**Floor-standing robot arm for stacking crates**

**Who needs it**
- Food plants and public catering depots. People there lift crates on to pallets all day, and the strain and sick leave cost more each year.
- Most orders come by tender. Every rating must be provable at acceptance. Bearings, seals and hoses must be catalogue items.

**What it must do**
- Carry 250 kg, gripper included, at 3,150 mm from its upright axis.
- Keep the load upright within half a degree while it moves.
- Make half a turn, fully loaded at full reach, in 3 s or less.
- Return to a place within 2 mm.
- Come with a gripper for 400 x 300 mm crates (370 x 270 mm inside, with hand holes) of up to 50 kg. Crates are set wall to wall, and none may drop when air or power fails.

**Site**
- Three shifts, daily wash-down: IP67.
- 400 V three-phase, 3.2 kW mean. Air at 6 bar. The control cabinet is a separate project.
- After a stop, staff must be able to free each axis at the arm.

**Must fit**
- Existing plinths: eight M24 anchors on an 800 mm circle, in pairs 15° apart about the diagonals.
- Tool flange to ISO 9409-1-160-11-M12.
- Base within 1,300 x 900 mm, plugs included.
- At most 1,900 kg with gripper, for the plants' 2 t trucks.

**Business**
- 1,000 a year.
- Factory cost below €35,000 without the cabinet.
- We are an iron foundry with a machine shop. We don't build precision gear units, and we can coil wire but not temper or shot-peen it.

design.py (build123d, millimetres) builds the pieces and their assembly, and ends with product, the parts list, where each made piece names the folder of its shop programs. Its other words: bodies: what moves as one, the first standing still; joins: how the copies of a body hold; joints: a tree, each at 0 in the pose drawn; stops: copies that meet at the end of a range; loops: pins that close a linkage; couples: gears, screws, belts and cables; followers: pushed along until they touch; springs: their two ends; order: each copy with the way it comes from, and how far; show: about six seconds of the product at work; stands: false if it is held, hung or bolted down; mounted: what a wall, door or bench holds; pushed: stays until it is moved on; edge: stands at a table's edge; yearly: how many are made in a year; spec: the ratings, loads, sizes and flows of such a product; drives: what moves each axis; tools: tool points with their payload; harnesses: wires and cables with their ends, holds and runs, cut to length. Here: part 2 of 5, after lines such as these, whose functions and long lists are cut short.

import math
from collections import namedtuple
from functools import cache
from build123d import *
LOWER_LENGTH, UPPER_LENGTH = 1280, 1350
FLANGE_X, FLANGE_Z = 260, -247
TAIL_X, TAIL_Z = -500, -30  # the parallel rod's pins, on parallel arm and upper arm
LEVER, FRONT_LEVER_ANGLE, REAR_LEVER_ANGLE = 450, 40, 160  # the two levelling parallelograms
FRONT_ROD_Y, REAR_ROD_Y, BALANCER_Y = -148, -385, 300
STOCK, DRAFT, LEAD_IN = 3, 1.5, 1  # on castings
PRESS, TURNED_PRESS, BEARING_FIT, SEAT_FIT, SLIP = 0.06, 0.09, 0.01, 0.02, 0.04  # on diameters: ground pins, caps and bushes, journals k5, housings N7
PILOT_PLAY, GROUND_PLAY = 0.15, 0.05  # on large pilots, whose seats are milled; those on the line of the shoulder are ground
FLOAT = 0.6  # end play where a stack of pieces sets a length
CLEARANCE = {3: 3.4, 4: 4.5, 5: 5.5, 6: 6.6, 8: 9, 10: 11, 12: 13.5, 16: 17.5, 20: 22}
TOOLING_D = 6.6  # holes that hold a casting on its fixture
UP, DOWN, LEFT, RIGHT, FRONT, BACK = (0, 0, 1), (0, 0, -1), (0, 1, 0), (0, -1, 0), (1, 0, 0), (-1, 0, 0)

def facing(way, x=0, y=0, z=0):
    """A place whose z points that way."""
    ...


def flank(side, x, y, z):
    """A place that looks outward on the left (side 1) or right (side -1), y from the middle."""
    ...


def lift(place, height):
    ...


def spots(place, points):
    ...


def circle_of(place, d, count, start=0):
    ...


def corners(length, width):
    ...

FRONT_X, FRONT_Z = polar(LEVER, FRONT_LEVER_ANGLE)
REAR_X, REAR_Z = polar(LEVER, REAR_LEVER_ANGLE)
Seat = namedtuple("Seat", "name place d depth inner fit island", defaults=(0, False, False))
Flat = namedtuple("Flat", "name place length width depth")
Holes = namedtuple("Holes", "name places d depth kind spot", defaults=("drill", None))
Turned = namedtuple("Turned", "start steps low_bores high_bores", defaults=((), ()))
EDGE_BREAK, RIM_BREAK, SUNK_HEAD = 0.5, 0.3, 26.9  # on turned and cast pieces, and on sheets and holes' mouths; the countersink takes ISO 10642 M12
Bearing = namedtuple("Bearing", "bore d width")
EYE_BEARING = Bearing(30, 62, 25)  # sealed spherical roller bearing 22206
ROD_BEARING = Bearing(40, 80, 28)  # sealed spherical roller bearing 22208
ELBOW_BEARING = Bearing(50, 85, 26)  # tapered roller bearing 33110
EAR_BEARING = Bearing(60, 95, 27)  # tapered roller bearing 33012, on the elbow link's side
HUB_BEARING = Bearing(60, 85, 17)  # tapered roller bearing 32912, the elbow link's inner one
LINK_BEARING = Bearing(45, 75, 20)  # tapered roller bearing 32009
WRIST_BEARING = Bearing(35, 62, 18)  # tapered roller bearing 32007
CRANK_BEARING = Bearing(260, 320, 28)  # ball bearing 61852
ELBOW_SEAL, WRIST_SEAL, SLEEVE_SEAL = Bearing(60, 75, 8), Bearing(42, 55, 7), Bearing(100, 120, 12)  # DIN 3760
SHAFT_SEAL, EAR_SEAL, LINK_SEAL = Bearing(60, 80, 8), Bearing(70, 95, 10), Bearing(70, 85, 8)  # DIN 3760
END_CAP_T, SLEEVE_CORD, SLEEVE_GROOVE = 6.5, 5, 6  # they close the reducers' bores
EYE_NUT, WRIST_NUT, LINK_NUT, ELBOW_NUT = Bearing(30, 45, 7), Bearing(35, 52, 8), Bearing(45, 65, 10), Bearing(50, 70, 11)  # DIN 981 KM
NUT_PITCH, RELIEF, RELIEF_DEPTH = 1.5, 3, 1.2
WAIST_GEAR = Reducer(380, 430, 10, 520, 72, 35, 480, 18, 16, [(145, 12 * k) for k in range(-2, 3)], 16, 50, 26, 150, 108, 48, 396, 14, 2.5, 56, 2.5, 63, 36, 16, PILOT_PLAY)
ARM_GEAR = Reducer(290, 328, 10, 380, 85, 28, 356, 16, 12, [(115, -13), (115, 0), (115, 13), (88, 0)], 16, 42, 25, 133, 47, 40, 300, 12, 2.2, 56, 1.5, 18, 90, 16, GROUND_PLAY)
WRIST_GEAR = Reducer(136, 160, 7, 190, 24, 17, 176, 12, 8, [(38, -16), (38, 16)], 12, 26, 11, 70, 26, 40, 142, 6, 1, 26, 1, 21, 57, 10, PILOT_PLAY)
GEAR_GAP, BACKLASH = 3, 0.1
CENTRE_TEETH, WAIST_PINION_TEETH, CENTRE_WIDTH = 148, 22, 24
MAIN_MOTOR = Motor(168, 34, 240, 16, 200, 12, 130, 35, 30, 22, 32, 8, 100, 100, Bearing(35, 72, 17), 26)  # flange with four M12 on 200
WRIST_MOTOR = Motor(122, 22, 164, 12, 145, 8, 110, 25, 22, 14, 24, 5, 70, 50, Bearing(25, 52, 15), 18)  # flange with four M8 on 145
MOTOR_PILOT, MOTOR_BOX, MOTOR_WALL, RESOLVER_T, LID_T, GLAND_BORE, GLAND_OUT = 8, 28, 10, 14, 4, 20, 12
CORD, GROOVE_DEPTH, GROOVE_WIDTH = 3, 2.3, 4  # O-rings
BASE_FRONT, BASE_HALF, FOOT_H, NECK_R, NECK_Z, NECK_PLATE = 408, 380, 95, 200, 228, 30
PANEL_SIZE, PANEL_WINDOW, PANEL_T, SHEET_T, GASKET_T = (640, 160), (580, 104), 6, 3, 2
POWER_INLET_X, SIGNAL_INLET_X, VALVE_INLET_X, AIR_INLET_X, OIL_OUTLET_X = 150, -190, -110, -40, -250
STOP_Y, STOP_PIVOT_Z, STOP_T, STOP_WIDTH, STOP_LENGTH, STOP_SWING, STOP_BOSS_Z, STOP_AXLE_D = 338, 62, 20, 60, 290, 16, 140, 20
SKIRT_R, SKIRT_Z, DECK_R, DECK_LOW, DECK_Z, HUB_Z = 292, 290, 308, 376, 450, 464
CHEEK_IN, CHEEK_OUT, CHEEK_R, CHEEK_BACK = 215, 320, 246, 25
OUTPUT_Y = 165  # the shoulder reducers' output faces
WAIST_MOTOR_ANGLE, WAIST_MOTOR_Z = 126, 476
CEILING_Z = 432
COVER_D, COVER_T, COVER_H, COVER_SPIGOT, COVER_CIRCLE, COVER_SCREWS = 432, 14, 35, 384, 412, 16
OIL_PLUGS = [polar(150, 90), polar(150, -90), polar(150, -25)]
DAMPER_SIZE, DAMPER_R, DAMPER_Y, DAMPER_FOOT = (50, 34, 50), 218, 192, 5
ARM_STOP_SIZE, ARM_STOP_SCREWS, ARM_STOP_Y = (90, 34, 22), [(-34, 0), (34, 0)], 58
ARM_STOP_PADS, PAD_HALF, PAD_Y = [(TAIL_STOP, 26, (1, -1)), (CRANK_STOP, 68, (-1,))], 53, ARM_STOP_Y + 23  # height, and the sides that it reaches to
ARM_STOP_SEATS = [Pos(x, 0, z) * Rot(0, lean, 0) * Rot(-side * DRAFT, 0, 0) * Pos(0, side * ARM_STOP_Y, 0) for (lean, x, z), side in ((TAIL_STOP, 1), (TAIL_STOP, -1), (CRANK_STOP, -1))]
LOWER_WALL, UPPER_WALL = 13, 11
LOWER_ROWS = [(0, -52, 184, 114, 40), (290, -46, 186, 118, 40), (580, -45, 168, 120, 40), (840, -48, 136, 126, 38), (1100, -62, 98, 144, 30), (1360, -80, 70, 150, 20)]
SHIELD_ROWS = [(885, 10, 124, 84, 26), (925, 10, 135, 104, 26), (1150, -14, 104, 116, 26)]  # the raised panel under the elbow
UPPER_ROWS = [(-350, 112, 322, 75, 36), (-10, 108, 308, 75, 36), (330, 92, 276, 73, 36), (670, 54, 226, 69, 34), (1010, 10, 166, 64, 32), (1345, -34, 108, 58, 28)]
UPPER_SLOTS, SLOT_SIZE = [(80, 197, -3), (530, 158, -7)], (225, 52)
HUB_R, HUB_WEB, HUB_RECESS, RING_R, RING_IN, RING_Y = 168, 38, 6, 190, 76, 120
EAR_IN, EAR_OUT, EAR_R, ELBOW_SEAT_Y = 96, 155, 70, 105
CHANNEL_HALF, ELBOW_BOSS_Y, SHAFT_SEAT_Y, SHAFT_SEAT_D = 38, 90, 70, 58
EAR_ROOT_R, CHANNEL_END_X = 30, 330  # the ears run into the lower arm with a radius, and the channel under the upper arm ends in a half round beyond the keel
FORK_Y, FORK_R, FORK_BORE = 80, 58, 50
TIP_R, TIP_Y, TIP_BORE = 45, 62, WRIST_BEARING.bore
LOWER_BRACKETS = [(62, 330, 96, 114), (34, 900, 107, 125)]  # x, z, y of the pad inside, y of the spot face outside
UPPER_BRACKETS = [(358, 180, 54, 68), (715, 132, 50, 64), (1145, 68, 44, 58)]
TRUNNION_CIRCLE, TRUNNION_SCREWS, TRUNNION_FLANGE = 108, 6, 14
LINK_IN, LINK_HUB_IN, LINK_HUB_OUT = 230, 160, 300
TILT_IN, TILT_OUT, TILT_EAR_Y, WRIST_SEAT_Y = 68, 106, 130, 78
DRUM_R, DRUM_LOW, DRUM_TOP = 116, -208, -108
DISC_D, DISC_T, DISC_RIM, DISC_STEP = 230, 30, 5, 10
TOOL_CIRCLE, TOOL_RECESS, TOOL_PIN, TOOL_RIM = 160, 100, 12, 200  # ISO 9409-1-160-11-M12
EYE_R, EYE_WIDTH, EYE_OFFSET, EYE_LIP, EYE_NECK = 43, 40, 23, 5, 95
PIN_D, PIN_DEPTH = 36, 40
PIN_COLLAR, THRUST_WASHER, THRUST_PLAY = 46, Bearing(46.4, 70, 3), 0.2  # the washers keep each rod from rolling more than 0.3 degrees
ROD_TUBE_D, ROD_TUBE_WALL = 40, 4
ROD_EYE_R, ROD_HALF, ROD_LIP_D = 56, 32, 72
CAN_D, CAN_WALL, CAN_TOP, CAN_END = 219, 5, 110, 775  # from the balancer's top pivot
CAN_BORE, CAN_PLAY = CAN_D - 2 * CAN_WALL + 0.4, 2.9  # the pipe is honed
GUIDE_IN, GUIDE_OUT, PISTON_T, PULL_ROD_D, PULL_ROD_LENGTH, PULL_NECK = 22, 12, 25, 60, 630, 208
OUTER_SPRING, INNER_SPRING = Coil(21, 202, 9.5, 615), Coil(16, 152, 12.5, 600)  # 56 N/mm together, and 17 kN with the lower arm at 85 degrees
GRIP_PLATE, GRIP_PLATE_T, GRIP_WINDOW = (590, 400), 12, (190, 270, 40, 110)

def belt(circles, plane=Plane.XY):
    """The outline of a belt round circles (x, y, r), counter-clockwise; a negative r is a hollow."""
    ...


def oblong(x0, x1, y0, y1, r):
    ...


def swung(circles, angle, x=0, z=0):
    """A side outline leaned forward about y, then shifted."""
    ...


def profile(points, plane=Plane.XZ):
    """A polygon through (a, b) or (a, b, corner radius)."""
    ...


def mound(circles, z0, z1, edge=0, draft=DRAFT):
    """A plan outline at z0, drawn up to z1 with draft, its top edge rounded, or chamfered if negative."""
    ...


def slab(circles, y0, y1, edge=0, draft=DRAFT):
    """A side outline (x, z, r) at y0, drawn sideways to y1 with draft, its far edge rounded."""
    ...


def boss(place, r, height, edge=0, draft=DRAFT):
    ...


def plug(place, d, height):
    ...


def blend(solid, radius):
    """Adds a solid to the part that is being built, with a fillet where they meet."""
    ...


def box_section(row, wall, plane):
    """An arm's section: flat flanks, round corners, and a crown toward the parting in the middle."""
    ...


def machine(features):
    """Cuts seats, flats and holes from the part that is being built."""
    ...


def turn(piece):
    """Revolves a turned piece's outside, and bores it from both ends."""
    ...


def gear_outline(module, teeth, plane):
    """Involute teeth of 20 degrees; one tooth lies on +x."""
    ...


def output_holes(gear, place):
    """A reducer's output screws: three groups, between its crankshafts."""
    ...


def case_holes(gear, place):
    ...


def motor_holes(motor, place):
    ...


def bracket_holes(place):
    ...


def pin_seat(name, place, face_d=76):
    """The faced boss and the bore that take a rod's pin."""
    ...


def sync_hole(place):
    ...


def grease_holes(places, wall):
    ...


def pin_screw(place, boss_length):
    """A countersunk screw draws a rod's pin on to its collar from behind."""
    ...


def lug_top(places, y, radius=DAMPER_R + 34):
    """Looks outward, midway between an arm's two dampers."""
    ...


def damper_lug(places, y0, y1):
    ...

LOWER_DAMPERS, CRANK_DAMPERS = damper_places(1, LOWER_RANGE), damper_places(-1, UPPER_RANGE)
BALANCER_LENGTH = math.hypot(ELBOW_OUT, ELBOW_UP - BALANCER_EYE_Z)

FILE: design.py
COVER_CUTS = [
    Seat("spigot end", facing(DOWN, z=-6), COVER_SPIGOT + 12, STOCK + 1, 350),
    Seat("flange and spigot", facing(DOWN), COVER_D + 6, 6, COVER_SPIGOT - PILOT_PLAY, True, True),
    Seat("O-ring groove", facing(DOWN, z=GROOVE_DEPTH), COVER_SPIGOT + 4 + 2 * GROOVE_WIDTH, GROOVE_DEPTH, COVER_SPIGOT + 4, island=True),
    Seat("motor face", Pos(0, 0, COVER_H), 250, STOCK + 1, MAIN_MOTOR.pilot_d - 2 * STOCK),
    Seat("motor pilot", Pos(0, 0, 4), MAIN_MOTOR.pilot_d, COVER_H - 4, MAIN_MOTOR.pilot_d - 2 * STOCK - 2, True),
    Holes("motor screws", motor_holes(MAIN_MOTOR, Pos(0, 0, COVER_H)), 12, 17, "tap"),
    Holes("rim screws", circle_of(Pos(0, 0, COVER_T), COVER_CIRCLE, COVER_SCREWS, 180 / COVER_SCREWS), CLEARANCE[10], COVER_T, "through", (20, 16)),
    Holes("oil plugs", spots(Pos(0, 0, 28), OIL_PLUGS), 16, 27, "tap", (26, 6)),
    Holes("jacking holes", circle_of(Pos(0, 0, COVER_T + 2), COVER_CIRCLE, 4), TOOLING_D, COVER_T + 2 + STOCK, "through"),
]


@cache
def gearbox_cover_body():
    bore, rim = MAIN_MOTOR.pilot_d / 2 - STOCK, COVER_D / 2
    with BuildPart() as p:
        revolve(profile([(bore, 6), (170, 6, 6), (178, -6 - STOCK), (COVER_SPIGOT / 2 + STOCK, -6 - STOCK), (COVER_SPIGOT / 2 + STOCK + 1, -STOCK), (rim, -STOCK), (rim - 0.5, COVER_T + 2, 5),
                         (192, COVER_T + 2, 10), (126, 27, 6), (121, COVER_H + STOCK), (bore, COVER_H + STOCK)]), Axis.Z)
        for x, y in OIL_PLUGS:
            add(boss(Pos(x, y, 14), 19, 17, 2, 5))
        with PolarLocations(0, COVER_SCREWS // 2, 180 / COVER_SCREWS):
            add(mound([(190, 0, 7), (172, 0, 6)], 12, 24, 3, 5))
    return p.part


def make_gearbox_cover():
    with BuildPart() as p:
        add(gearbox_cover_body())
        machine(COVER_CUTS)
    return p.part


# ================================================================ lower arm
def elbow(side, y):
    return flank(side, 0, y, LOWER_LENGTH)


def hub_cuts(side):
    """The face of an arm that is screwed to a shoulder reducer."""
    return [Seat("hub rim", flank(side, 0, OUTPUT_Y + HUB_RECESS, 0), 2 * HUB_R + 1, STOCK + 1, ARM_GEAR.carrier_d - 2 * STOCK),
            Seat("reducer seat", flank(side, 0, OUTPUT_Y, 0), ARM_GEAR.carrier_d, HUB_RECESS, 140, True),
            Holes("reducer screws", output_holes(ARM_GEAR, flank(side, 0, OUTPUT_Y, 0)), 16, 26, "tap"),
            Holes("tooling holes", circle_of(flank(side, 0, OUTPUT_Y, 0), 80, 12), TOOLING_D, HUB_WEB + STOCK + 1, "through")]


def hub_recess(side):
    with BuildPart() as p:
        revolve(profile([(0, -4), (70, -4), (72, STOCK), (ARM_GEAR.carrier_d / 2 - STOCK - 1, STOCK), (ARM_GEAR.carrier_d / 2 - STOCK, 12), (0, 12)]), Axis.Z)
    return p.solid().moved(flank(side, 0, OUTPUT_Y, 0))


LOWER_CUTS = [
    *hub_cuts(1),
    Seat("ring face", flank(-1, 0, RING_Y, 0), 2 * RING_R + 4, STOCK + 1, CRANK_BEARING.d - 2 * STOCK),
    Seat("parallel arm bearing", flank(-1, 0, RING_Y - CRANK_BEARING.width - FLOAT, 0), CRANK_BEARING.d + SLIP, CRANK_BEARING.width + FLOAT, CRANK_BEARING.d - 22, True),
    *[cut for side, bearing, seal in ((1, ELBOW_BEARING, ELBOW_SEAL), (-1, EAR_BEARING, SHAFT_SEAL)) for cut in (
        Seat("ear face", elbow(side, EAR_OUT), 2 * EAR_R + 4, STOCK + 1, ELBOW_SEAL.d - 2 * STOCK),
        Seat("elbow bearing", elbow(side, ELBOW_SEAT_Y), bearing.d - SEAT_FIT, EAR_OUT - ELBOW_SEAT_Y, ELBOW_SEAL.d - 2 * STOCK, True),
        Seat("elbow seal", elbow(side, EAR_IN - 2), seal.d, ELBOW_SEAT_Y - EAR_IN + 2, ELBOW_SEAL.d - 2 * STOCK, True),
        *[Holes("bracket screws", bracket_holes(flank(side, x, out, z)), CLEARANCE[6], out - pad, "through", (14, 8)) for x, z, pad, out in LOWER_BRACKETS])],
    Holes("trunnion screws", circle_of(elbow(1, EAR_OUT), TRUNNION_CIRCLE, TRUNNION_SCREWS), 10, 19, "tap"),
    Holes("damper screws", LOWER_DAMPERS, 8, 13, "tap"),
    *[Holes("arm damper screws", spots(place, ARM_STOP_SCREWS), 6, LOWER_WALL, "tap") for place in ARM_STOP_SEATS],
    grease_holes([facing(UP, 0, side * 138, LOWER_LENGTH + EAR_R + 1) for side in (1, -1)], 29),
    sync_hole(lug_top(LOWER_DAMPERS, DAMPER_Y + 6)),
]


def lower_sections(wall):
    return [box_section(row, wall, Plane.XY.offset(row[0] + (k == len(LOWER_ROWS) - 1) * wall - (k == 0) * wall)) for k, row in enumerate(LOWER_ROWS)]


@cache
def lower_arm_body():
    with BuildPart() as p:
        loft(lower_sections(0))
        extrude(belt([(0, LOWER_LENGTH, EAR_R + 1), (-200, -50, 20), (500, -50, 20)], Plane.XZ), 200, both=True, mode=Mode.INTERSECT)
        add(boss(flank(1, 0, 80, 0), HUB_R, OUTPUT_Y + HUB_RECESS + STOCK - 80))
        blend(boss(flank(-1, 0, RING_IN, 0), RING_R, RING_Y + STOCK - RING_IN), 5)
        add(hub_recess(1), mode=Mode.SUBTRACT)
        for side in (1, -1):
            add(boss(elbow(side, EAR_IN + 10), EAR_R - 2, EAR_OUT + STOCK - EAR_IN - 10))
        add(damper_lug(LOWER_DAMPERS, 100, DAMPER_Y + 17))
        for stop, height, sides in ARM_STOP_PADS:
            add([slab(swung(oblong(-PAD_HALF, PAD_HALF, -height, 0, 6), *stop), 0, y, 4) for y in (PAD_Y if 1 in sides else 12, -PAD_Y)])
        loft([box_section(row, 0, Plane.XY.offset(row[0])) for row in SHIELD_ROWS], ruled=True)
    return p.part


@cache
def lower_arm_rooms():
    with BuildPart() as gap:
        extrude(profile([(-90, 960), (-25, 960, EAR_ROOT_R + 5), (52, 1110, 20), (130, 1110), (130, 1390), (-90, 1390)]), EAR_IN, both=True)
        fillet(gap.edges().filter_by(Plane.XZ).filter_by_position(Axis.Z, 0, LOWER_LENGTH - 2 * EAR_R), EAR_ROOT_R)
    with BuildPart() as p:
        loft(lower_sections(LOWER_WALL))
        for side in (1, -1):
            extrude(profile([(side * 130, 940), (side * (EAR_IN - 4), 1060), (side * (EAR_IN - 4), 1400), (side * 160, 1400), (side * 160, 940)], Plane.YZ), 200, both=True, mode=Mode.SUBTRACT)
        add(gap.part)
        bearing_y = RING_Y - CRANK_BEARING.width + STOCK
        revolve(profile([(0, OUTPUT_Y - HUB_WEB - STOCK), (122, OUTPUT_Y - HUB_WEB - STOCK, 10), (136, 70), (149, -60), (149, -bearing_y), (CRANK_BEARING.d / 2 - STOCK, -bearing_y),
                         (CRANK_BEARING.d / 2 - STOCK, -RING_Y - 30), (0, -RING_Y - 30)], Plane.XY), Axis.Y)
        for x, z, pad, out in LOWER_BRACKETS:
            add(slab([(x + 28, z, 18), (x - 28, z, 18)], out, pad, 3), mode=Mode.SUBTRACT)
        for stop, height, sides in ARM_STOP_PADS:  # the dampers' pads are cored out to the arm's wall
            hollow = swung(oblong(LOWER_WALL - PAD_HALF, PAD_HALF - LOWER_WALL, -height - 2 * LOWER_WALL, -LOWER_WALL, 6), *stop)
            add([slab(hollow, 0, side * (PAD_Y - LOWER_WALL), 3) for side in sides])
    return [p.part, plug(elbow(1, -180), ELBOW_SEAL.d - 2 * STOCK, 360)]


def make_lower_arm():
    with BuildPart() as p:
        add(lower_arm_body())
        add(lower_arm_rooms(), mode=Mode.SUBTRACT)
        machine(LOWER_CUTS)
    return p.part


# ================================================================ parallel arm and rod
def fork_cuts():
    """A fork that carries one pin of the parallel rod."""
    return [cut for side in (1, -1) for cut in (
        Seat("fork face", flank(side, TAIL_X, FORK_Y, TAIL_Z), 2 * FORK_R, 10, FORK_BORE - 2 * STOCK),
        Seat("fork bore", flank(side, TAIL_X, CHANNEL_HALF - 2, TAIL_Z), FORK_BORE, FORK_Y - CHANNEL_HALF + 2, FORK_BORE - 2 * STOCK, True))]


SPIGOT_END_Y, WEB_Y = RING_Y - CRANK_BEARING.width, RING_Y + 4
CRANK_CUTS = [
    *hub_cuts(-1),
    Seat("spigot end", facing(LEFT, y=-SPIGOT_END_Y), CRANK_BEARING.bore + 24, STOCK + 1, 226),
    Seat("bearing spigot", facing(LEFT, y=-RING_Y), CRANK_BEARING.bore + 44, CRANK_BEARING.width, CRANK_BEARING.bore + PRESS, True, True),
    *fork_cuts(),
    Holes("tooling holes", [facing(RIGHT, -372, 9, -66)], TOOLING_D, 76, "through"),
    Holes("damper screws", CRANK_DAMPERS, 8, 13, "tap"),
    sync_hole(lug_top(CRANK_DAMPERS, -DAMPER_Y - 6)),
]


@cache
def parallel_arm_body():
    with BuildPart() as p:
        add(slab([(0, 0, RING_R + 8), (-330, -52, 58)], -WEB_Y, -OUTPUT_Y - 4, 8))
        add(boss(flank(-1, 0, OUTPUT_Y - 10, 0), HUB_R, HUB_RECESS + STOCK + 10))
        add(hub_recess(-1), mode=Mode.SUBTRACT)
        add(boss(facing(LEFT, y=-RING_Y - 10), CRANK_BEARING.bore / 2 + 8, CRANK_BEARING.width + 10 + STOCK))
        with BuildPart() as arm:
            outline = [(TAIL_X, TAIL_Z, FORK_R), (-330, -56, 56), (-235, -60, 42)]
            add(slab(outline, 0, FORK_Y + STOCK, 8))
            add(slab(outline, 0, -OUTPUT_Y + 4, 8))
            plan = [(-600, 100), (-600, -FORK_Y - STOCK), (-440, -FORK_Y - STOCK, 60), (-350, -OUTPUT_Y), (-150, -OUTPUT_Y), (-150, -RING_Y - 12), (-215, -RING_Y - 12), (-350, 100)]
            extrude(profile(plan, Plane.XY), 200, both=True, mode=Mode.INTERSECT)
        add(damper_lug(CRANK_DAMPERS, -RING_Y - 8, -DAMPER_Y - 17))
    return p.part


@cache
def parallel_arm_rooms():
    with BuildPart() as gap:
        extrude(profile([(-620, -CHANNEL_HALF), (-410, -CHANNEL_HALF, 15), (-410, CHANNEL_HALF, 15), (-620, CHANNEL_HALF)], Plane.XY), 150, both=True)
        extrude(profile([(-450, -62), (-250, 10), (-250, 80), (-450, 80)]), CHANNEL_HALF, both=True)
        add(plug(facing(LEFT, TAIL_X, -110, TAIL_Z), FORK_BORE - 2 * STOCK, 220))
    pockets = [slab([(-372, -66, 20), (-328, -62, 24)], -190, 10, 8, 0), slab([(-378, -50, 32), (-300, -56, 32)], -190, -58, 8, 0), slab([(-310, -56, 26), (-275, -58, 22)], -190, -116, 8, 0)]
    return [gap.part, *pockets, boss(facing(RIGHT, y=-70), 118, OUTPUT_Y - HUB_WEB - STOCK - 70, 5)]


def make_parallel_arm():
    with BuildPart() as p:
        add(parallel_arm_body())
        add(parallel_arm_rooms(), mode=Mode.SUBTRACT)
        machine(CRANK_CUTS)
    return p.part


PARALLEL_ROD_CUTS = [cut for z in (0, LOWER_LENGTH) for cut in (
    *[Seat("eye face", flank(side, 0, ROD_HALF, z), 2 * ROD_EYE_R + 4, STOCK + 1, 64) for side in (1, -1)],
    Seat("bearing seat", facing(LEFT, 0, -ROD_BEARING.width / 2, z), ROD_BEARING.d - SEAT_FIT, ROD_HALF + ROD_BEARING.width / 2, ROD_LIP_D - 2 * STOCK, True),
    Seat("collar seat", flank(-1, 0, ROD_BEARING.width / 2 - 1, z), ROD_LIP_D, ROD_HALF - ROD_BEARING.width / 2 + 1, ROD_LIP_D - 2 * STOCK, True))]


@cache
def parallel_rod_body():
    with BuildPart() as p:
        add(slab([(0, 20, 26), (0, LOWER_LENGTH / 2, 40), (0, LOWER_LENGTH - 20, 26), (-1, LOWER_LENGTH / 2, 40)], 0, ROD_HALF - 2, 14))
        for z in (0, LOWER_LENGTH):
            blend(boss(flank(1, 0, 0, z), ROD_EYE_R, ROD_HALF + STOCK, 5), 20)
        mirror(about=Plane.XZ)
        Box(2 * ROD_EYE_R - 4, 100, 3 * LOWER_LENGTH, mode=Mode.INTERSECT)  # flats for the vises
    return p.part


def parallel_rod_rooms():
    return [plug(facing(LEFT, 0, -60, z), ROD_LIP_D - 2 * STOCK, 120) for z in (0, LOWER_LENGTH)]


def make_parallel_rod():
    with BuildPart() as p:
        add(parallel_rod_body())
        add(parallel_rod_rooms(), mode=Mode.SUBTRACT)
        machine(PARALLEL_ROD_CUTS)
    return p.part


# ================================================================ upper arm
UPPER_CUTS = [
    *fork_cuts(),
    *[cut for side in (1, -1) for cut in (
        Seat("elbow boss", flank(side, 0, ELBOW_BOSS_Y, 0), 100, STOCK + 1),
        Seat("tip face", flank(side, UPPER_LENGTH, TIP_Y, 0), 2 * TIP_R + 4, STOCK + 1, TIP_BORE - 2 * STOCK),
        *[Holes("bracket screws", bracket_holes(flank(side, x, out, z) * Rot(0, 0, 90)), CLEARANCE[6], out - pad, "through", (14, 8)) for x, z, pad, out in UPPER_BRACKETS])],
    Seat("right shaft seat", flank(-1, 0, CHANNEL_HALF - 2, 0), EAR_BEARING.bore, ELBOW_BOSS_Y - CHANNEL_HALF + 2, fit=True),
    Seat("left shaft seat", flank(-1, 0, -SHAFT_SEAT_Y, 0), SHAFT_SEAT_D, ELBOW_BOSS_Y + SHAFT_SEAT_Y, fit=True),
    Seat("shaft passage", flank(1, 0, SHAFT_SEAT_Y - 1, 0), ELBOW_BEARING.bore + 0.5, ELBOW_BOSS_Y - SHAFT_SEAT_Y + 1),
    Holes("equipment holes", bracket_holes(flank(1, 1215, 56, 56) * Rot(0, 0, 90)), CLEARANCE[8], 16, "through", (16, 8)),
    Holes("equipment screw", [flank(1, x, FORK_Y + 5, 84) for x in (-330, -134)], 6, 12, "tap"),
    Seat("wrist shaft bore", facing(LEFT, UPPER_LENGTH, -TIP_Y - STOCK - 1, 0), TIP_BORE, 2 * TIP_Y + STOCK + 1, TIP_BORE - 2 * STOCK, True),
]


def upper_sections(wall):
    return [box_section(row, wall, Plane((row[0] + (k == len(UPPER_ROWS) - 1) * wall, 0, 0), x_dir=UP, z_dir=FRONT)) for k, row in enumerate(UPPER_ROWS)]


def upper_arm_back(wall):
    """The slanted rear end of the upper arm's tube."""
    return Plane((-335, 0, 130), z_dir=(-1, 0, 1.1)).offset(-wall)


@cache
def upper_arm_body():
    with BuildPart() as p:
        loft(upper_sections(0))
        split(bisect_by=upper_arm_back(0), keep=Keep.BOTTOM)
        keel = [(TAIL_X, TAIL_Z, FORK_R - 2), (-395, -92, -60), (-120, -124, -100), (0, 0, 58), (160, -62, -100), (268, 98, 20), (-325, 100, 36)]
        for side in (1, -1):
            add(slab(keel, 0, side * (FORK_Y + 5), 10))
            blend(boss(flank(side, 0, 60, 0), 46, ELBOW_BOSS_Y + STOCK - 60), 3)
            add(boss(flank(side, UPPER_LENGTH, 0, 0), TIP_R, TIP_Y + STOCK))
    return p.part


@cache
def upper_arm_rooms():
    with BuildPart() as p:
        loft(upper_sections(UPPER_WALL))
        split(bisect_by=upper_arm_back(UPPER_WALL), keep=Keep.BOTTOM)
        add(plug(facing(LEFT, UPPER_LENGTH, -70, 0), 2 * TIP_R - 14, 140), mode=Mode.SUBTRACT)
        for x, z, pad, out in UPPER_BRACKETS:
            add(slab([(x, z + 26, 17), (x, z - 26, 17)], out, pad, 2), mode=Mode.SUBTRACT)
        channel = [(-600, -150), (CHANNEL_END_X, -150), (CHANNEL_END_X, 150), (-130, 150), (-130, 104), (-335, 104, 30), (-490, 0), (-600, 90)]
        extrude(profile(channel), CHANNEL_HALF, both=True)
        add(plug(Pos(CHANNEL_END_X, 0, -150), 2 * CHANNEL_HALF, 300))
        add(plug(facing(LEFT, TAIL_X, -CHANNEL_HALF, TAIL_Z), 2 * ROD_EYE_R + 20, 2 * CHANNEL_HALF))
        add(plug(facing(LEFT, TAIL_X, -110, TAIL_Z), FORK_BORE - 2 * STOCK, 220))
        with BuildSketch(Plane.XZ):
            for x, z, angle in UPPER_SLOTS:
                with Locations((x, z)):
                    SlotOverall(*SLOT_SIZE, rotation=angle)
        extrude(amount=100, both=True)
        extrude(belt(oblong(-40, 40, 180, 262, 25), Plane.YZ.offset(-330)), 200)
    return [p.part, plug(facing(LEFT, UPPER_LENGTH, -90, 0), TIP_BORE - 2 * STOCK, 180)]


def make_upper_arm():
    with BuildPart() as p:
        add(upper_arm_body())
        add(upper_arm_rooms(), mode=Mode.SUBTRACT)
        machine(UPPER_CUTS)
    return p.part


# ================================================================ elbow link
LINK_FRONT_PIN = facing(LEFT, FRONT_X, FRONT_ROD_Y - EYE_OFFSET, FRONT_Z)
LINK_REAR_PIN = facing(RIGHT, REAR_X, REAR_ROD_Y + EYE_OFFSET, REAR_Z)
LINK_ARMS = [(FRONT_LEVER_ANGLE, LINK_FRONT_PIN, 27), (REAR_LEVER_ANGLE, LINK_REAR_PIN, 30)]  # angle, pin, and how far the arm's middle lies behind the pin's seat
LINK_INNER_SEAT_Y, LINK_OUTER_SEAT_Y = LINK_HUB_IN + LINK_SEAL.width + 2, LINK_HUB_OUT - 42
LINK_CUTS = [
    Seat("hub inner face", facing(LEFT, y=-LINK_HUB_IN), 112, STOCK + 1, 66),
    Seat("inner bearing", facing(LEFT, y=-LINK_INNER_SEAT_Y - HUB_BEARING.width), HUB_BEARING.d - SEAT_FIT, LINK_INNER_SEAT_Y + HUB_BEARING.width - LINK_HUB_IN, 66, True),
    Seat("cage relief", facing(LEFT, y=-LINK_INNER_SEAT_Y - HUB_BEARING.width - 3), HUB_BEARING.d - 7, 3, 66),
    Seat("hub outer face", facing(RIGHT, y=-LINK_HUB_OUT), 112, STOCK + 1, 66),
    Seat("outer bearing", facing(RIGHT, y=-LINK_OUTER_SEAT_Y), LINK_BEARING.d - SEAT_FIT, LINK_HUB_OUT - LINK_OUTER_SEAT_Y, 66, True),
    *pin_seat("front", LINK_FRONT_PIN, 90),
    *pin_seat("rear", LINK_REAR_PIN, 90),
    pin_screw(LINK_FRONT_PIN, 57),
    pin_screw(LINK_REAR_PIN, 60),
    grease_holes([facing(DOWN, 0, -LINK_IN, -56)], 24),
    Holes("tooling holes", [Rot(0, -angle, 0) * facing(RIGHT, r, y) for angle, r, y in ((REAR_LEVER_ANGLE, 375, -350), (REAR_LEVER_ANGLE, 250, -324), (FRONT_LEVER_ANGLE, 250, -250), (FRONT_LEVER_ANGLE, 375, -236))],
          TOOLING_D, 76, "through"),
]


def link_rows(pin, behind):
    """An arm's sections: distance from the hub, y of the middle, half width, half depth, corner radius."""
    tip_y = lift(pin, -behind).position.Y
    return [(20, -LINK_IN, 35, 52, 22), (60, -LINK_IN, 34, 49, 21), (LEVER - 46, tip_y, 29, 23, 16), (LEVER - 10, tip_y, 28, 20, 16)]


@cache
def elbow_link_body():
    with BuildPart() as p:
        add(boss(facing(RIGHT, y=-LINK_IN), 56, LINK_HUB_OUT + STOCK - LINK_IN))
        add(boss(facing(LEFT, y=-LINK_IN), 56, LINK_IN - LINK_HUB_IN + STOCK))
        for angle, pin, behind in LINK_ARMS:
            loft([belt([(half - r, 0, r), (half - 1.05 * r, deep - r, r), (1.05 * r - half, deep - r, r), (r - half, 0, r), (1.05 * r - half, r - deep, r), (half - 1.05 * r, r - deep, r)],
                       Plane(Rot(0, -angle, 0) * facing(FRONT, x, y) * Rot(0, 0, 90))) for x, y, half, deep, r in link_rows(pin, behind)], ruled=True)
            add(boss(lift(pin, -behind), 42, behind + STOCK, 2))
            add(boss(lift(pin, -behind) * Rot(180, 0, 0), 42, 30, 10))
    return p.part


def elbow_link_rooms():
    return [plug(facing(RIGHT, y=20 - LINK_HUB_IN), 66, 190)]


def make_elbow_link():
    with BuildPart() as p:
        add(elbow_link_body())
        add(elbow_link_rooms(), mode=Mode.SUBTRACT)
        machine(LINK_CUTS)
    return p.part


# ================================================================ tilt housing
WRIST_OUTPUT = Pos(FLANGE_X, 0, FLANGE_Z + DISC_T)
WRIST_CASE_SEAT = facing(DOWN, FLANGE_X, 0, FLANGE_Z + DISC_T + WRIST_GEAR.flange_z + WRIST_GEAR.flange_t)
WRIST_MOTOR_SEAT = Pos(FLANGE_X, 0, DRUM_TOP)
LEVER_PIN = facing(RIGHT, FRONT_X, FRONT_ROD_Y + EYE_OFFSET, FRONT_Z)
VALVE_SEAT = facing(LEFT, 339, -TILT_IN, 158)
VALVE_SCREWS = [(-30, 50), (28, -50)]
WRIST_NIPPLES = [facing(DOWN, 0, side * 113, -54) for side in (1, -1)]
WRIST_OIL_PLUGS = circle_of(lift(WRIST_MOTOR_SEAT, -6), 143, 4)[:3]
TILT_CUTS = [
    Seat("drum rim", facing(DOWN, FLANGE_X, 0, DRUM_LOW), 2 * DRUM_R + 4, STOCK + 1, WRIST_GEAR.flange_d + 6),
    Seat("reducer seat", WRIST_CASE_SEAT, WRIST_GEAR.flange_d + 3, STOCK + 1, WRIST_GEAR.case_d - 2 * STOCK),
    Seat("reducer pilot", lift(WRIST_CASE_SEAT, -30), WRIST_GEAR.case_d, 30, WRIST_GEAR.case_d - 2 * STOCK, True),
    Holes("case screws", case_holes(WRIST_GEAR, WRIST_CASE_SEAT), 8, 16, "tap"),
    Flat("motor pad", WRIST_MOTOR_SEAT, WRIST_MOTOR.square + 8, WRIST_MOTOR.square + 8, STOCK + 1),
    Seat("motor pilot", lift(WRIST_MOTOR_SEAT, -23), WRIST_MOTOR.pilot_d, 23, WRIST_MOTOR.pilot_d - 2 * STOCK, True),
    Holes("motor screws", motor_holes(WRIST_MOTOR, WRIST_MOTOR_SEAT), 8, 10.5, "tap"),
    *[cut for side in (1, -1) for cut in (
        Seat("ear face", flank(side, 0, TILT_EAR_Y, 0), 100, STOCK + 1, WRIST_SEAL.d - 2 * STOCK),
        Seat("wrist bearing", flank(side, 0, WRIST_SEAT_Y, 0), WRIST_BEARING.d - SEAT_FIT, TILT_EAR_Y - WRIST_SEAT_Y, WRIST_SEAL.d - 2 * STOCK, True),
        Seat("wrist seal", flank(side, 0, TILT_IN - 2, 0), WRIST_SEAL.d, WRIST_SEAT_Y - TILT_IN + 2, WRIST_SEAL.d - 2 * STOCK, True))],
    *pin_seat("lever", LEVER_PIN, 90),
    pin_screw(LEVER_PIN, 57),
    grease_holes(WRIST_NIPPLES, 23),
    sync_hole(facing(FRONT, FLANGE_X + DRUM_R - 6, 0, DRUM_LOW + 10)),
    Holes("valve screws", spots(VALVE_SEAT, VALVE_SCREWS), 6, 12, "tap"),
    Holes("oil plugs", WRIST_OIL_PLUGS, 8, 19, "tap"),
    Holes("lever tooling holes", [flank(-1, x, TILT_OUT + 4, z) for x, z in ((150, -5), (352, 240), (340, 40))], TOOLING_D, TILT_OUT + 4 - TILT_IN, "through"),
]


@cache
def tilt_housing_body():
    with BuildPart() as p:
        drum = [(0, DRUM_LOW - STOCK), (DRUM_R - 6, DRUM_LOW - STOCK), (DRUM_R - 6, DRUM_LOW + 22, 2), (DRUM_R, DRUM_LOW + 26, 3), (DRUM_R, DRUM_TOP - 6, 14), (0, DRUM_TOP - 6)]
        revolve(profile(drum).moved(Pos(FLANGE_X, 0, 0)), Axis((FLANGE_X, 0, 0), UP))
        add(mound(oblong(FLANGE_X - 63, FLANGE_X + 63, -63, 63, 10), DRUM_TOP - 10, DRUM_TOP + STOCK, draft=0))
        add(slab([(0, 0, 47), (165, -150, 28), (255, -150, 24), (200, -95, 20)], TILT_IN, TILT_OUT, 10))
        lever = [(0, 0, 47), (150, -150, 28), (310, -150, 24), (FRONT_X, FRONT_Z, 45), (104, 50, -46)]
        add(slab(lever, -TILT_IN, -TILT_OUT - 4, 10))
        add(slab([(165, -70, 26), (290, -90, 26), (322, 200, 24)], -TILT_OUT - 5, 6 - TILT_OUT, 5, 30), mode=Mode.SUBTRACT)
        blend(boss(lift(LEVER_PIN, -30), 41, 30 + STOCK), 5)
        for side in (1, -1):
            blend(boss(flank(side, 0, TILT_IN + 10, 0), 45, TILT_EAR_Y + STOCK - TILT_IN - 10), 12)
        add([boss(lift(place, -14), 9, 14, 1) for place in WRIST_NIPPLES])
    return p.part


@cache
def tilt_housing_rooms():
    seat_z, pilot_r, bore_r = WRIST_CASE_SEAT.position.Z - STOCK, WRIST_GEAR.case_d / 2 - STOCK, WRIST_MOTOR.pilot_d / 2 - STOCK
    with BuildPart() as p:
        revolve(profile([(0, DRUM_LOW - 30), (99, DRUM_LOW - 30), (99, seat_z), (pilot_r, seat_z), (pilot_r, DRUM_TOP - 22), (bore_r, DRUM_TOP - 22), (bore_r, DRUM_TOP + 30), (0, DRUM_TOP + 30)]), Axis.Z)
    return [p.solid().moved(Pos(FLANGE_X, 0, 0)), plug(facing(LEFT, y=-160), WRIST_SEAL.d - 2 * STOCK, 320)]


def make_tilt_housing():
    with BuildPart() as p:
        add(tilt_housing_body())
        add(tilt_housing_rooms(), mode=Mode.SUBTRACT)
        machine(TILT_CUTS)
    return p.part


# ================================================================ eyes of the levelling rods and the balancer: z is the pin, the rod lies along +x
EYE_LIP_D = EYE_BEARING.d - 7


def eye_cuts(face_d, stock):
    return [Seat("outer face", facing(UP, z=EYE_WIDTH / 2), face_d, stock + 1, EYE_LIP_D - 2),
            Seat("bearing seat", facing(UP, z=EYE_LIP - EYE_WIDTH / 2), EYE_BEARING.d - SEAT_FIT, EYE_WIDTH - EYE_LIP, EYE_LIP_D - 2, True),
            Seat("inner face", facing(DOWN, z=THRUST_PLAY - EYE_WIDTH / 2), face_d, stock + 1, EYE_LIP_D - 2)]


ROD_EYE_CUTS = eye_cuts(2 * EYE_R + 4, STOCK)
BALANCER_EYE_CUTS = [*eye_cuts(2 * EYE_R + 4, 10), Seat("neck face", facing(FRONT, PULL_NECK), PULL_ROD_D + 4, STOCK + 1), Holes("stud thread", [facing(FRONT, PULL_NECK)], 24, 30, "tap")]
# With the lower arm upright, two M12 x 80 in place of the plugs push the piston and unload both eyes; grease goes in there too
JACK_HOLES = [facing(BACK, 82, side * 48, side * 48) for side in (1, -1)]
BALANCER_HEAD_CUTS = [*eye_cuts(94, 14), Seat("spigot end", facing(FRONT, CAN_TOP + 8), CAN_BORE + 4, STOCK + 1, 176), Holes("jacking threads", [lift(place, 12) for place in JACK_HOLES], 12, 39, "tap")]


def eye_rooms():
    return [plug(Pos(0, 0, -55), EYE_LIP_D, 110)]


@cache
def rod_eye_body():
    spigot = ROD_TUBE_D / 2 - ROD_TUBE_WALL - 0.5
    with BuildPart() as p:
        for way in (UP, DOWN):
            add(boss(facing(way), EYE_R, EYE_WIDTH / 2 + STOCK, 5))
        revolve(profile([(30, 0), (30, 19), (EYE_NECK - 1, 21), (EYE_NECK, spigot), (EYE_NECK + 20, spigot, 3), (EYE_NECK + 21, 0)], Plane.XY), Axis.X)
    return p.part

@cache
def balancer_eye_body():
    with BuildPart() as p:
        for way in (UP, DOWN):
            add(boss(facing(way), EYE_R, EYE_WIDTH / 2 + STOCK, 5))
        revolve(profile([(28, 0), (28, 18), (48, 27), (62, PULL_ROD_D / 2), (PULL_NECK + STOCK - 1.2, PULL_ROD_D / 2), (PULL_NECK + STOCK, 0)], Plane.XY), Axis.X)
    return p.part


@cache
def balancer_head_body():
    with BuildPart() as p:
        revolve(profile([(70, 0), (76, 60, 20), (CAN_TOP - 18, CAN_D / 2, 6), (CAN_TOP, CAN_D / 2), (CAN_TOP, (CAN_BORE - CAN_PLAY) / 2), (CAN_TOP + 8 + STOCK, (CAN_BORE - CAN_PLAY) / 2), (CAN_TOP + 8 + STOCK, 90), (CAN_TOP - 6, 86, 5), (CAN_TOP - 14, 0)], Plane.XY), Axis.X)
        for way in (UP, DOWN):
            add(mound([(0, 0, 56), (80, -84, 16), (80, 84, 16)], 0, EYE_WIDTH / 2 + 12, 8).moved(facing(way)))
    return p.part


def make_rod_eye():
    with BuildPart() as p:
        add(rod_eye_body())
        add(eye_rooms(), mode=Mode.SUBTRACT)
        machine(ROD_EYE_CUTS)
    return p.part


def make_balancer_eye():
    with BuildPart() as p:
        add(balancer_eye_body())
        add(eye_rooms(), mode=Mode.SUBTRACT)
        machine(BALANCER_EYE_CUTS)
    return p.part


def make_balancer_head():
    with BuildPart() as p:
        add(balancer_head_body())
        add(eye_rooms(), mode=Mode.SUBTRACT)
        machine(BALANCER_HEAD_CUTS)
    return p.part


# ================================================================ shafts, pins and caps
def nut_thread(d, length):
    return [(d - 2 * RELIEF_DEPTH, RELIEF), (d, length, NUT_PITCH)]


def sleeve(shaft_d, d, start, end):
    return Turned(start, [(d, end - start)], (), [(shaft_d + 0.1, end - start)])


EYE_COLLAR = EYE_OFFSET - EYE_WIDTH / 2 + EYE_LIP


def eye_journal(fit):
    return [(PIN_COLLAR, THRUST_WASHER.width), (39, EYE_COLLAR - THRUST_WASHER.width), (EYE_BEARING.bore + fit, EYE_BEARING.width - RELIEF - 1), *nut_thread(EYE_NUT.bore, EYE_NUT.width + 3)]


ROD_PIN = Turned(-PIN_DEPTH, [(PIN_D + PRESS, PIN_DEPTH), *eye_journal(BEARING_FIT)])
ROD_PIN_HOLES = [Holes("pin screw", [facing(DOWN, z=-PIN_DEPTH)], 12, 23, "tap")]
CAP_DEPTH, CAP_HEIGHT = EYE_WIDTH - EYE_LIP - EYE_BEARING.width, 8
EYE_CAP = Turned(0.2 - CAP_DEPTH, [(EYE_BEARING.d - SEAT_FIT + TURNED_PRESS, CAP_DEPTH - 0.2), (70, 5), (40, CAP_HEIGHT - 5)], [(54, CAP_DEPTH + 1.5)])
EYE_CAP_HOLES = [Holes("jacking thread", [Pos(0, 0, CAP_HEIGHT)], 8, CAP_HEIGHT, "tap")]  # a screw in place of the plug pushes the cap off the pin
# No anvil can back the trunnion, so its bearing slides on, and the lock nut clamps it.
TRUNNION = Turned(-5, [(ELBOW_BEARING.d - 2 * SLIP, 5), (2 * EAR_R - 8, TRUNNION_FLANGE), (80, BALANCER_Y - EYE_OFFSET - EAR_OUT - TRUNNION_FLANGE), *eye_journal(-BEARING_FIT)])
TRUNNION_HOLES = [Holes("screw holes", circle_of(Pos(0, 0, TRUNNION_FLANGE), TRUNNION_CIRCLE, TRUNNION_SCREWS), CLEARANCE[10], TRUNNION_FLANGE, "through")]
ELBOW_NUT_Y, LINK_NUT_Y, WRIST_NUT_Y = ELBOW_SEAT_Y + ELBOW_BEARING.width, LINK_OUTER_SEAT_Y + LINK_BEARING.width, WRIST_SEAT_Y + WRIST_BEARING.width
# The elbow shaft lies in both cheeks of the upper arm, z toward the right. The left nut clamps bearing, spacer and cheek against its shoulder;
# the link's nut preloads all four bearings in a row, whose right cones slide on the shaft
ELBOW_SHAFT = Turned(-ELBOW_NUT_Y - ELBOW_NUT.width - 3, [
    *nut_thread(ELBOW_NUT.bore, ELBOW_NUT.width + 4)[::-1], (ELBOW_BEARING.bore + BEARING_FIT, ELBOW_NUT_Y - SHAFT_SEAT_Y - RELIEF - 1),
    (SHAFT_SEAT_D + 2 * SEAT_FIT, SHAFT_SEAT_Y + CHANNEL_HALF), (EAR_BEARING.bore + SEAT_FIT, ELBOW_BOSS_Y - CHANNEL_HALF),
    (EAR_BEARING.bore - BEARING_FIT, LINK_OUTER_SEAT_Y - 4 - ELBOW_BOSS_Y), (LINK_BEARING.bore - BEARING_FIT, LINK_BEARING.width + 3 - RELIEF), *nut_thread(LINK_NUT.bore, LINK_NUT.width + 3)])
LINK_SPACER = sleeve(EAR_BEARING.bore, LINK_SEAL.bore, ELBOW_SEAT_Y + EAR_BEARING.width, LINK_INNER_SEAT_Y)
ELBOW_SPACER = sleeve(ELBOW_BEARING.bore, ELBOW_SEAL.bore, ELBOW_BOSS_Y, ELBOW_SEAT_Y)
PRY_GAP = 2  # under a cap's rim, for the levers that lift it
LINK_CAP = Turned(-8, [(LINK_BEARING.d - SEAT_FIT + TURNED_PRESS, 8), (86, PRY_GAP), (100, 5)])
# The wrist shaft slides in from the left up to its collar. The right nut clamps bearing, spacer and arm against that; the left one sets the preload
WRIST_THREAD = nut_thread(WRIST_NUT.bore, WRIST_NUT.width + 4)
WRIST_SHAFT = Turned(-WRIST_NUT_Y - WRIST_NUT.width - 3, [
    *WRIST_THREAD[::-1], (TIP_BORE - BEARING_FIT, WRIST_NUT_Y + TIP_Y - RELIEF - 1), (WRIST_SEAL.bore, WRIST_SEAT_Y - FLOAT - TIP_Y),
    (WRIST_BEARING.bore + BEARING_FIT, WRIST_BEARING.width + FLOAT - RELIEF - 1), *WRIST_THREAD])
WRIST_SPACER = sleeve(TIP_BORE, WRIST_SEAL.bore, TIP_Y, WRIST_SEAT_Y)
WRIST_CAP = Turned(-12, [(WRIST_BEARING.d - SEAT_FIT + TURNED_PRESS, 12), (72, PRY_GAP), (86, 6)])
FORK_PIN = Turned(-FORK_Y + 2, [(ROD_BEARING.bore + BEARING_FIT, FORK_Y - 2 + ROD_BEARING.width / 2), (FORK_BORE + PRESS, FORK_Y - ROD_BEARING.width / 2), (90, 5)])
FORK_PIN_HOLES = [Holes("locking screw", [facing(DOWN, z=FORK_PIN.start)], 12, 28, "tap"), Holes("puller thread", [facing(UP, z=FORK_Y + 5)], 16, 20, "tap")]
FORK_BUSH = Turned(ROD_BEARING.width / 2, [(FORK_BORE - SLIP, FORK_Y + FLOAT - ROD_BEARING.width / 2), (90, 5)], [(ROD_BEARING.bore + 0.06, FORK_Y - 1 - ROD_BEARING.width / 2), (CLEARANCE[12], FORK_Y + FLOAT + 5 - ROD_BEARING.width / 2)])
STOP_AXLE = Turned(0, [(STOP_AXLE_D + PRESS, 80)])
STOP_AXLE_HOLES = [Holes("puller thread", [facing(DOWN)], 8, 14, "tap")]
RING_WIDTH = ROD_HALF - ROD_BEARING.width / 2
RETAINING_RING = Turned(ROD_BEARING.width / 2, [(ROD_BEARING.d - SEAT_FIT + TURNED_PRESS, RING_WIDTH)], (), [(ROD_LIP_D, RING_WIDTH)])
ROD_COLLAR = Turned(ROD_HALF - 14, [(ROD_LIP_D + TURNED_PRESS, 14), (96, 5)], (), [(FORK_BORE + 0.4, 19)])  # guides the parallel rod on its pin within 0.4 degrees
SLEEVE_BORE, SLEEVE_TOP = 88, HUB_Z + 6
CABLE_SLEEVE = Turned(NECK_Z - NECK_PLATE - 4, [(SLEEVE_SEAL.bore - 2 + TURNED_PRESS, NECK_PLATE + 4), (SLEEVE_SEAL.bore, SLEEVE_GROOVE), (WAIST_GEAR.bore - 0.4, 4), (SLEEVE_SEAL.bore, SLEEVE_TOP - NECK_Z - SLEEVE_GROOVE - 4)],
                      [(SLEEVE_BORE, 140)], [(SLEEVE_BORE, 140)])
TURNING_DISC = Turned(0, [(TOOL_RIM, DISC_STEP), (DISC_D, DISC_T + DISC_RIM - DISC_STEP)], [(TOOL_RECESS, 6)], [(WRIST_GEAR.carrier_d, DISC_RIM), (32, DISC_T + DISC_RIM)])  # the wrist's drain plug lies in its middle
TOOL_HOLES = circle_of(facing(DOWN), TOOL_CIRCLE, 12)
DISC_SCREWS = output_holes(WRIST_GEAR, facing(DOWN, z=19))
DISC_SYNC = [sync_hole(facing(FRONT, DISC_D / 2, 0, DISC_T - 7))]
DISC_HOLES = [Holes("reducer screws", DISC_SCREWS, CLEARANCE[12], DISC_T - 19, "through", (20, 14)), Holes("tool threads", TOOL_HOLES[1:], 12, 21, "tap"), Holes("dowel hole", TOOL_HOLES[:1], TOOL_PIN, 14, "ream"),
              Holes("tooling holes", circle_of(facing(DOWN, z=DISC_STEP), DISC_D - 22, 3, 15), TOOLING_D, DISC_T + DISC_RIM - DISC_STEP, "through")]
CENTRING_RING = Turned(-GRIP_PLATE_T, [(TOOL_RECESS - 6, GRIP_PLATE_T), (TOOL_RECESS - SLIP, 5.8)], (), [(80, GRIP_PLATE_T + 5.8)])
GUIDE_BORE, SPRING_PILOT, SPRING_STEP = 70, 25, 10  # the inner spring stands on the step that centres the outer one
INNER_PILOT_D, OUTER_PILOT_D = (spring.d - 2 * spring.wire - 2 for spring in (INNER_SPRING, OUTER_SPRING))
GUIDE_LENGTH = SPRING_PILOT + GUIDE_IN + GUIDE_OUT
BALANCER_END = Turned(-GUIDE_IN - SPRING_PILOT, [(INNER_PILOT_D, SPRING_PILOT - SPRING_STEP), (OUTER_PILOT_D, SPRING_STEP), (CAN_BORE - CAN_PLAY, GUIDE_IN), (CAN_D, GUIDE_OUT)], (), [(GUIDE_BORE, GUIDE_LENGTH)])
GUIDE_BUSH = Turned(BALANCER_END.start, [(GUIDE_BORE + TURNED_PRESS, GUIDE_LENGTH - 9)], (), [(PULL_ROD_D + 0.2, GUIDE_LENGTH - 9)])
WIPER = Bearing(PULL_ROD_D, GUIDE_BORE, 7)
WEAR_RING, PISTON_LAND, PISTON_LENGTH = Bearing(CAN_BORE - 3.2, CAN_BORE - 0.2, 15), 5, PISTON_T + 20
PISTON = Turned(0, [(WEAR_RING.bore + 2, PISTON_LAND), (WEAR_RING.bore, WEAR_RING.width), (WEAR_RING.bore + 2, PISTON_LAND), (OUTER_PILOT_D, SPRING_STEP), (INNER_PILOT_D, PISTON_LENGTH - PISTON_T - SPRING_STEP)],
                (), [(PULL_ROD_D + SLIP, 15), (CLEARANCE[20], PISTON_LENGTH)])
VENT_CIRCLE, VENT_D, VENTS = 90, 12, 4  # air and grease pass the piston between the rod and the inner spring
PISTON_HOLES = [Holes("vents", circle_of(facing(DOWN), VENT_CIRCLE, VENTS), VENT_D, PISTON_LENGTH, "through")]
PULL_ROD_HOLES = [Holes("stud thread", [facing(DOWN)], 24, 32, "tap"), Holes("piston screw", [facing(UP, z=PULL_ROD_LENGTH)], 20, 35, "tap")]


def turned(piece, holes=()):
    with BuildPart() as p:
        turn(piece)
        machine(holes)
    return p.part


def make_rod_pin():
    return turned(ROD_PIN, ROD_PIN_HOLES)


def make_eye_cap():
    return turned(EYE_CAP, EYE_CAP_HOLES)


def make_balancer_trunnion():
    return turned(TRUNNION, TRUNNION_HOLES)


def make_elbow_shaft():
    return turned(ELBOW_SHAFT)


def make_elbow_spacer():
    return turned(ELBOW_SPACER)


def make_wrist_spacer():
    return turned(WRIST_SPACER)


def make_rod_collar():
    return turned(ROD_COLLAR)


def make_thrust_washer():
    return tube(THRUST_WASHER.d, THRUST_WASHER.bore, THRUST_WASHER.width)


def make_link_spacer():
    return turned(LINK_SPACER)


def make_link_cap():
    return turned(LINK_CAP)


def make_wrist_shaft():
    return turned(WRIST_SHAFT)


def make_wrist_cap():
    return turned(WRIST_CAP)


def make_fork_pin():
    return turned(FORK_PIN, FORK_PIN_HOLES)


def make_fork_bush():
    return turned(FORK_BUSH)


def make_stop_axle():
    return turned(STOP_AXLE, STOP_AXLE_HOLES)


def make_retaining_ring():
    return turned(RETAINING_RING)


def make_cable_sleeve():
    return turned(CABLE_SLEEVE)


def make_turning_disc():
    return turned(TURNING_DISC, DISC_HOLES + DISC_SYNC)


def make_centring_ring():
    return turned(CENTRING_RING)


def make_balancer_end():
    return turned(BALANCER_END)


def make_guide_bush():
    return turned(GUIDE_BUSH)


def make_balancer_piston():
    return turned(PISTON, PISTON_HOLES)


def tube(d, bore, length, holes=()):
    with BuildPart() as p:
        with BuildSketch():
            Circle(d / 2)
            if bore:
                Circle(bore / 2, mode=Mode.SUBTRACT)
        extrude(amount=length)
        machine(holes)
    return p.part


def make_pull_rod():
    return tube(PULL_ROD_D, 0, PULL_ROD_LENGTH, PULL_ROD_HOLES)


def make_balancer_tube():
    return tube(CAN_D, CAN_BORE, CAN_END - CAN_TOP)


def make_rear_rod():
    return tube(ROD_TUBE_D, ROD_TUBE_D - 2 * ROD_TUBE_WALL, LOWER_LENGTH - 2 * EYE_NECK)


def make_front_rod():
    return tube(ROD_TUBE_D, ROD_TUBE_D - 2 * ROD_TUBE_WALL, UPPER_LENGTH - 2 * EYE_NECK)


PISTON_X = BALANCER_LENGTH - PULL_NECK - PULL_ROD_LENGTH - PISTON_T - 5
SPRING_LENGTH = CAN_END - GUIDE_IN - PISTON_X - PISTON_T


def make_outer_spring():
    return tube(OUTER_SPRING.d, OUTER_SPRING.d - 2 * OUTER_SPRING.wire, SPRING_LENGTH)


def make_inner_spring():
    return tube(INNER_SPRING.d, INNER_SPRING.d - 2 * INNER_SPRING.wire, SPRING_LENGTH - 2 * SPRING_STEP)


# ================================================================ pinions, in their motors' coordinates
# Each shank slides into its rotor by hand, which spares the motor's bearings. Retaining compound holds three times the peak torque, and a spring pin backs it up
Pinion = namedtuple("Pinion", "motor module teeth z width")
WAIST_PINION = Pinion(MAIN_MOTOR, WAIST_GEAR.module, WAIST_PINION_TEETH, CEILING_Z - 9 - CENTRE_WIDTH - WAIST_MOTOR_Z, CENTRE_WIDTH + 4)
ARM_PINION = Pinion(MAIN_MOTOR, ARM_GEAR.module, ARM_GEAR.sun, OUTPUT_Y + ARM_GEAR.length + GEAR_GAP - 1 - CHEEK_OUT - COVER_H, ARM_GEAR.gear_t + 2)
WRIST_PINION = Pinion(WRIST_MOTOR, WRIST_GEAR.module, WRIST_GEAR.sun, FLANGE_Z + DISC_T + WRIST_GEAR.length + GEAR_GAP - 1 - DRUM_TOP, WRIST_GEAR.gear_t + 2)


def cross_pin_z(motor):
    return -(motor.shaft_out + MOTOR_PILOT) / 2


def pinion_holes(motor):
    return [Holes("cross pin", [facing(FRONT, motor.shank_d / 2 + 0.5, 0, cross_pin_z(motor))], motor.pin_d, motor.shank_d + 1, "ream")]


def pinion(size):
    motor = size.motor
    with BuildPart() as p:
        extrude(gear_outline(size.module, size.teeth, Plane.XY.offset(size.z)), size.width)
        with BuildSketch(Plane.XY.offset(size.z + size.width)):
            Circle((motor.shank_d - SLIP) / 2)
        extrude(amount=motor.shank_l - motor.shaft_out - size.z - size.width)
        chamfer(p.edges().sort_by(Axis.Z)[-1], EDGE_BREAK)
        machine(pinion_holes(motor))
    return p.part


def make_waist_pinion():
    return pinion(WAIST_PINION)


def make_shoulder_pinion():
    return pinion(ARM_PINION)


def make_wrist_pinion():
    return pinion(WRIST_PINION)


# ================================================================ covers, gaskets and brackets
INLET_SCREWS = [(POWER_INLET_X + x, y) for x, y in corners(130, 32)]  # heavy-duty housing, size 24 B
INLET_HOOD = 24  # the sealed hood over its terminals
PANEL_HOLES = [Holes("inlet screws", spots(Pos(0, 0, PANEL_T), INLET_SCREWS), 4, PANEL_T, "tap")]
ROUND_INLETS, INLET_PITCH = [(SIGNAL_INLET_X, 20), (VALVE_INLET_X, 16), (AIR_INLET_X, 16), (OIL_OUTLET_X, 16)], 1
BOARD_T, BOARD_CORNER, STANDOFF_D, STANDOFF_L = 1.6, 6, 4.2, 18
BRAKE_OHMS = (36, 36, 36, 60)
MEASURE_BOARD, MEASURE_BOARD_Y, MEASURE_BOARD_SCREWS = (70, 132), -33, [(x, y) for x in (-30, 30) for y in (-60, 0, 60)]
BRAKE_BOARD, BRAKE_BOARD_Y, BRAKE_BOARD_SCREWS = (70, 46), 76, corners(60, 36)
BATTERY_SIZE, BATTERY_Y, BATTERY_SCREWS = (52, 17, 16), 43, [(-31, 0), (31, 0)]
BUTTONS = [(-16, 12), (16, 12), (-16, -12), (16, -12), (0, 0)]  # one for each brake, and the one that enables them
BUTTON_D, BUTTON_PITCH, BUTTON_NUT = 12, 0.75, Bearing(12, 16, 3)
BUTTON_HOLES = [(x, y + BRAKE_BOARD_Y) for x, y in BUTTONS]
STANDOFFS = [(x, y + middle) for points, middle in ((MEASURE_BOARD_SCREWS, MEASURE_BOARD_Y), (BRAKE_BOARD_SCREWS, BRAKE_BOARD_Y), (BATTERY_SCREWS, BATTERY_Y)) for x, y in points]
STANDOFF_HOLES = [Holes("standoffs", spots(Pos(0, 0, SHEET_T), STANDOFFS), STANDOFF_D, SHEET_T, "ream")]
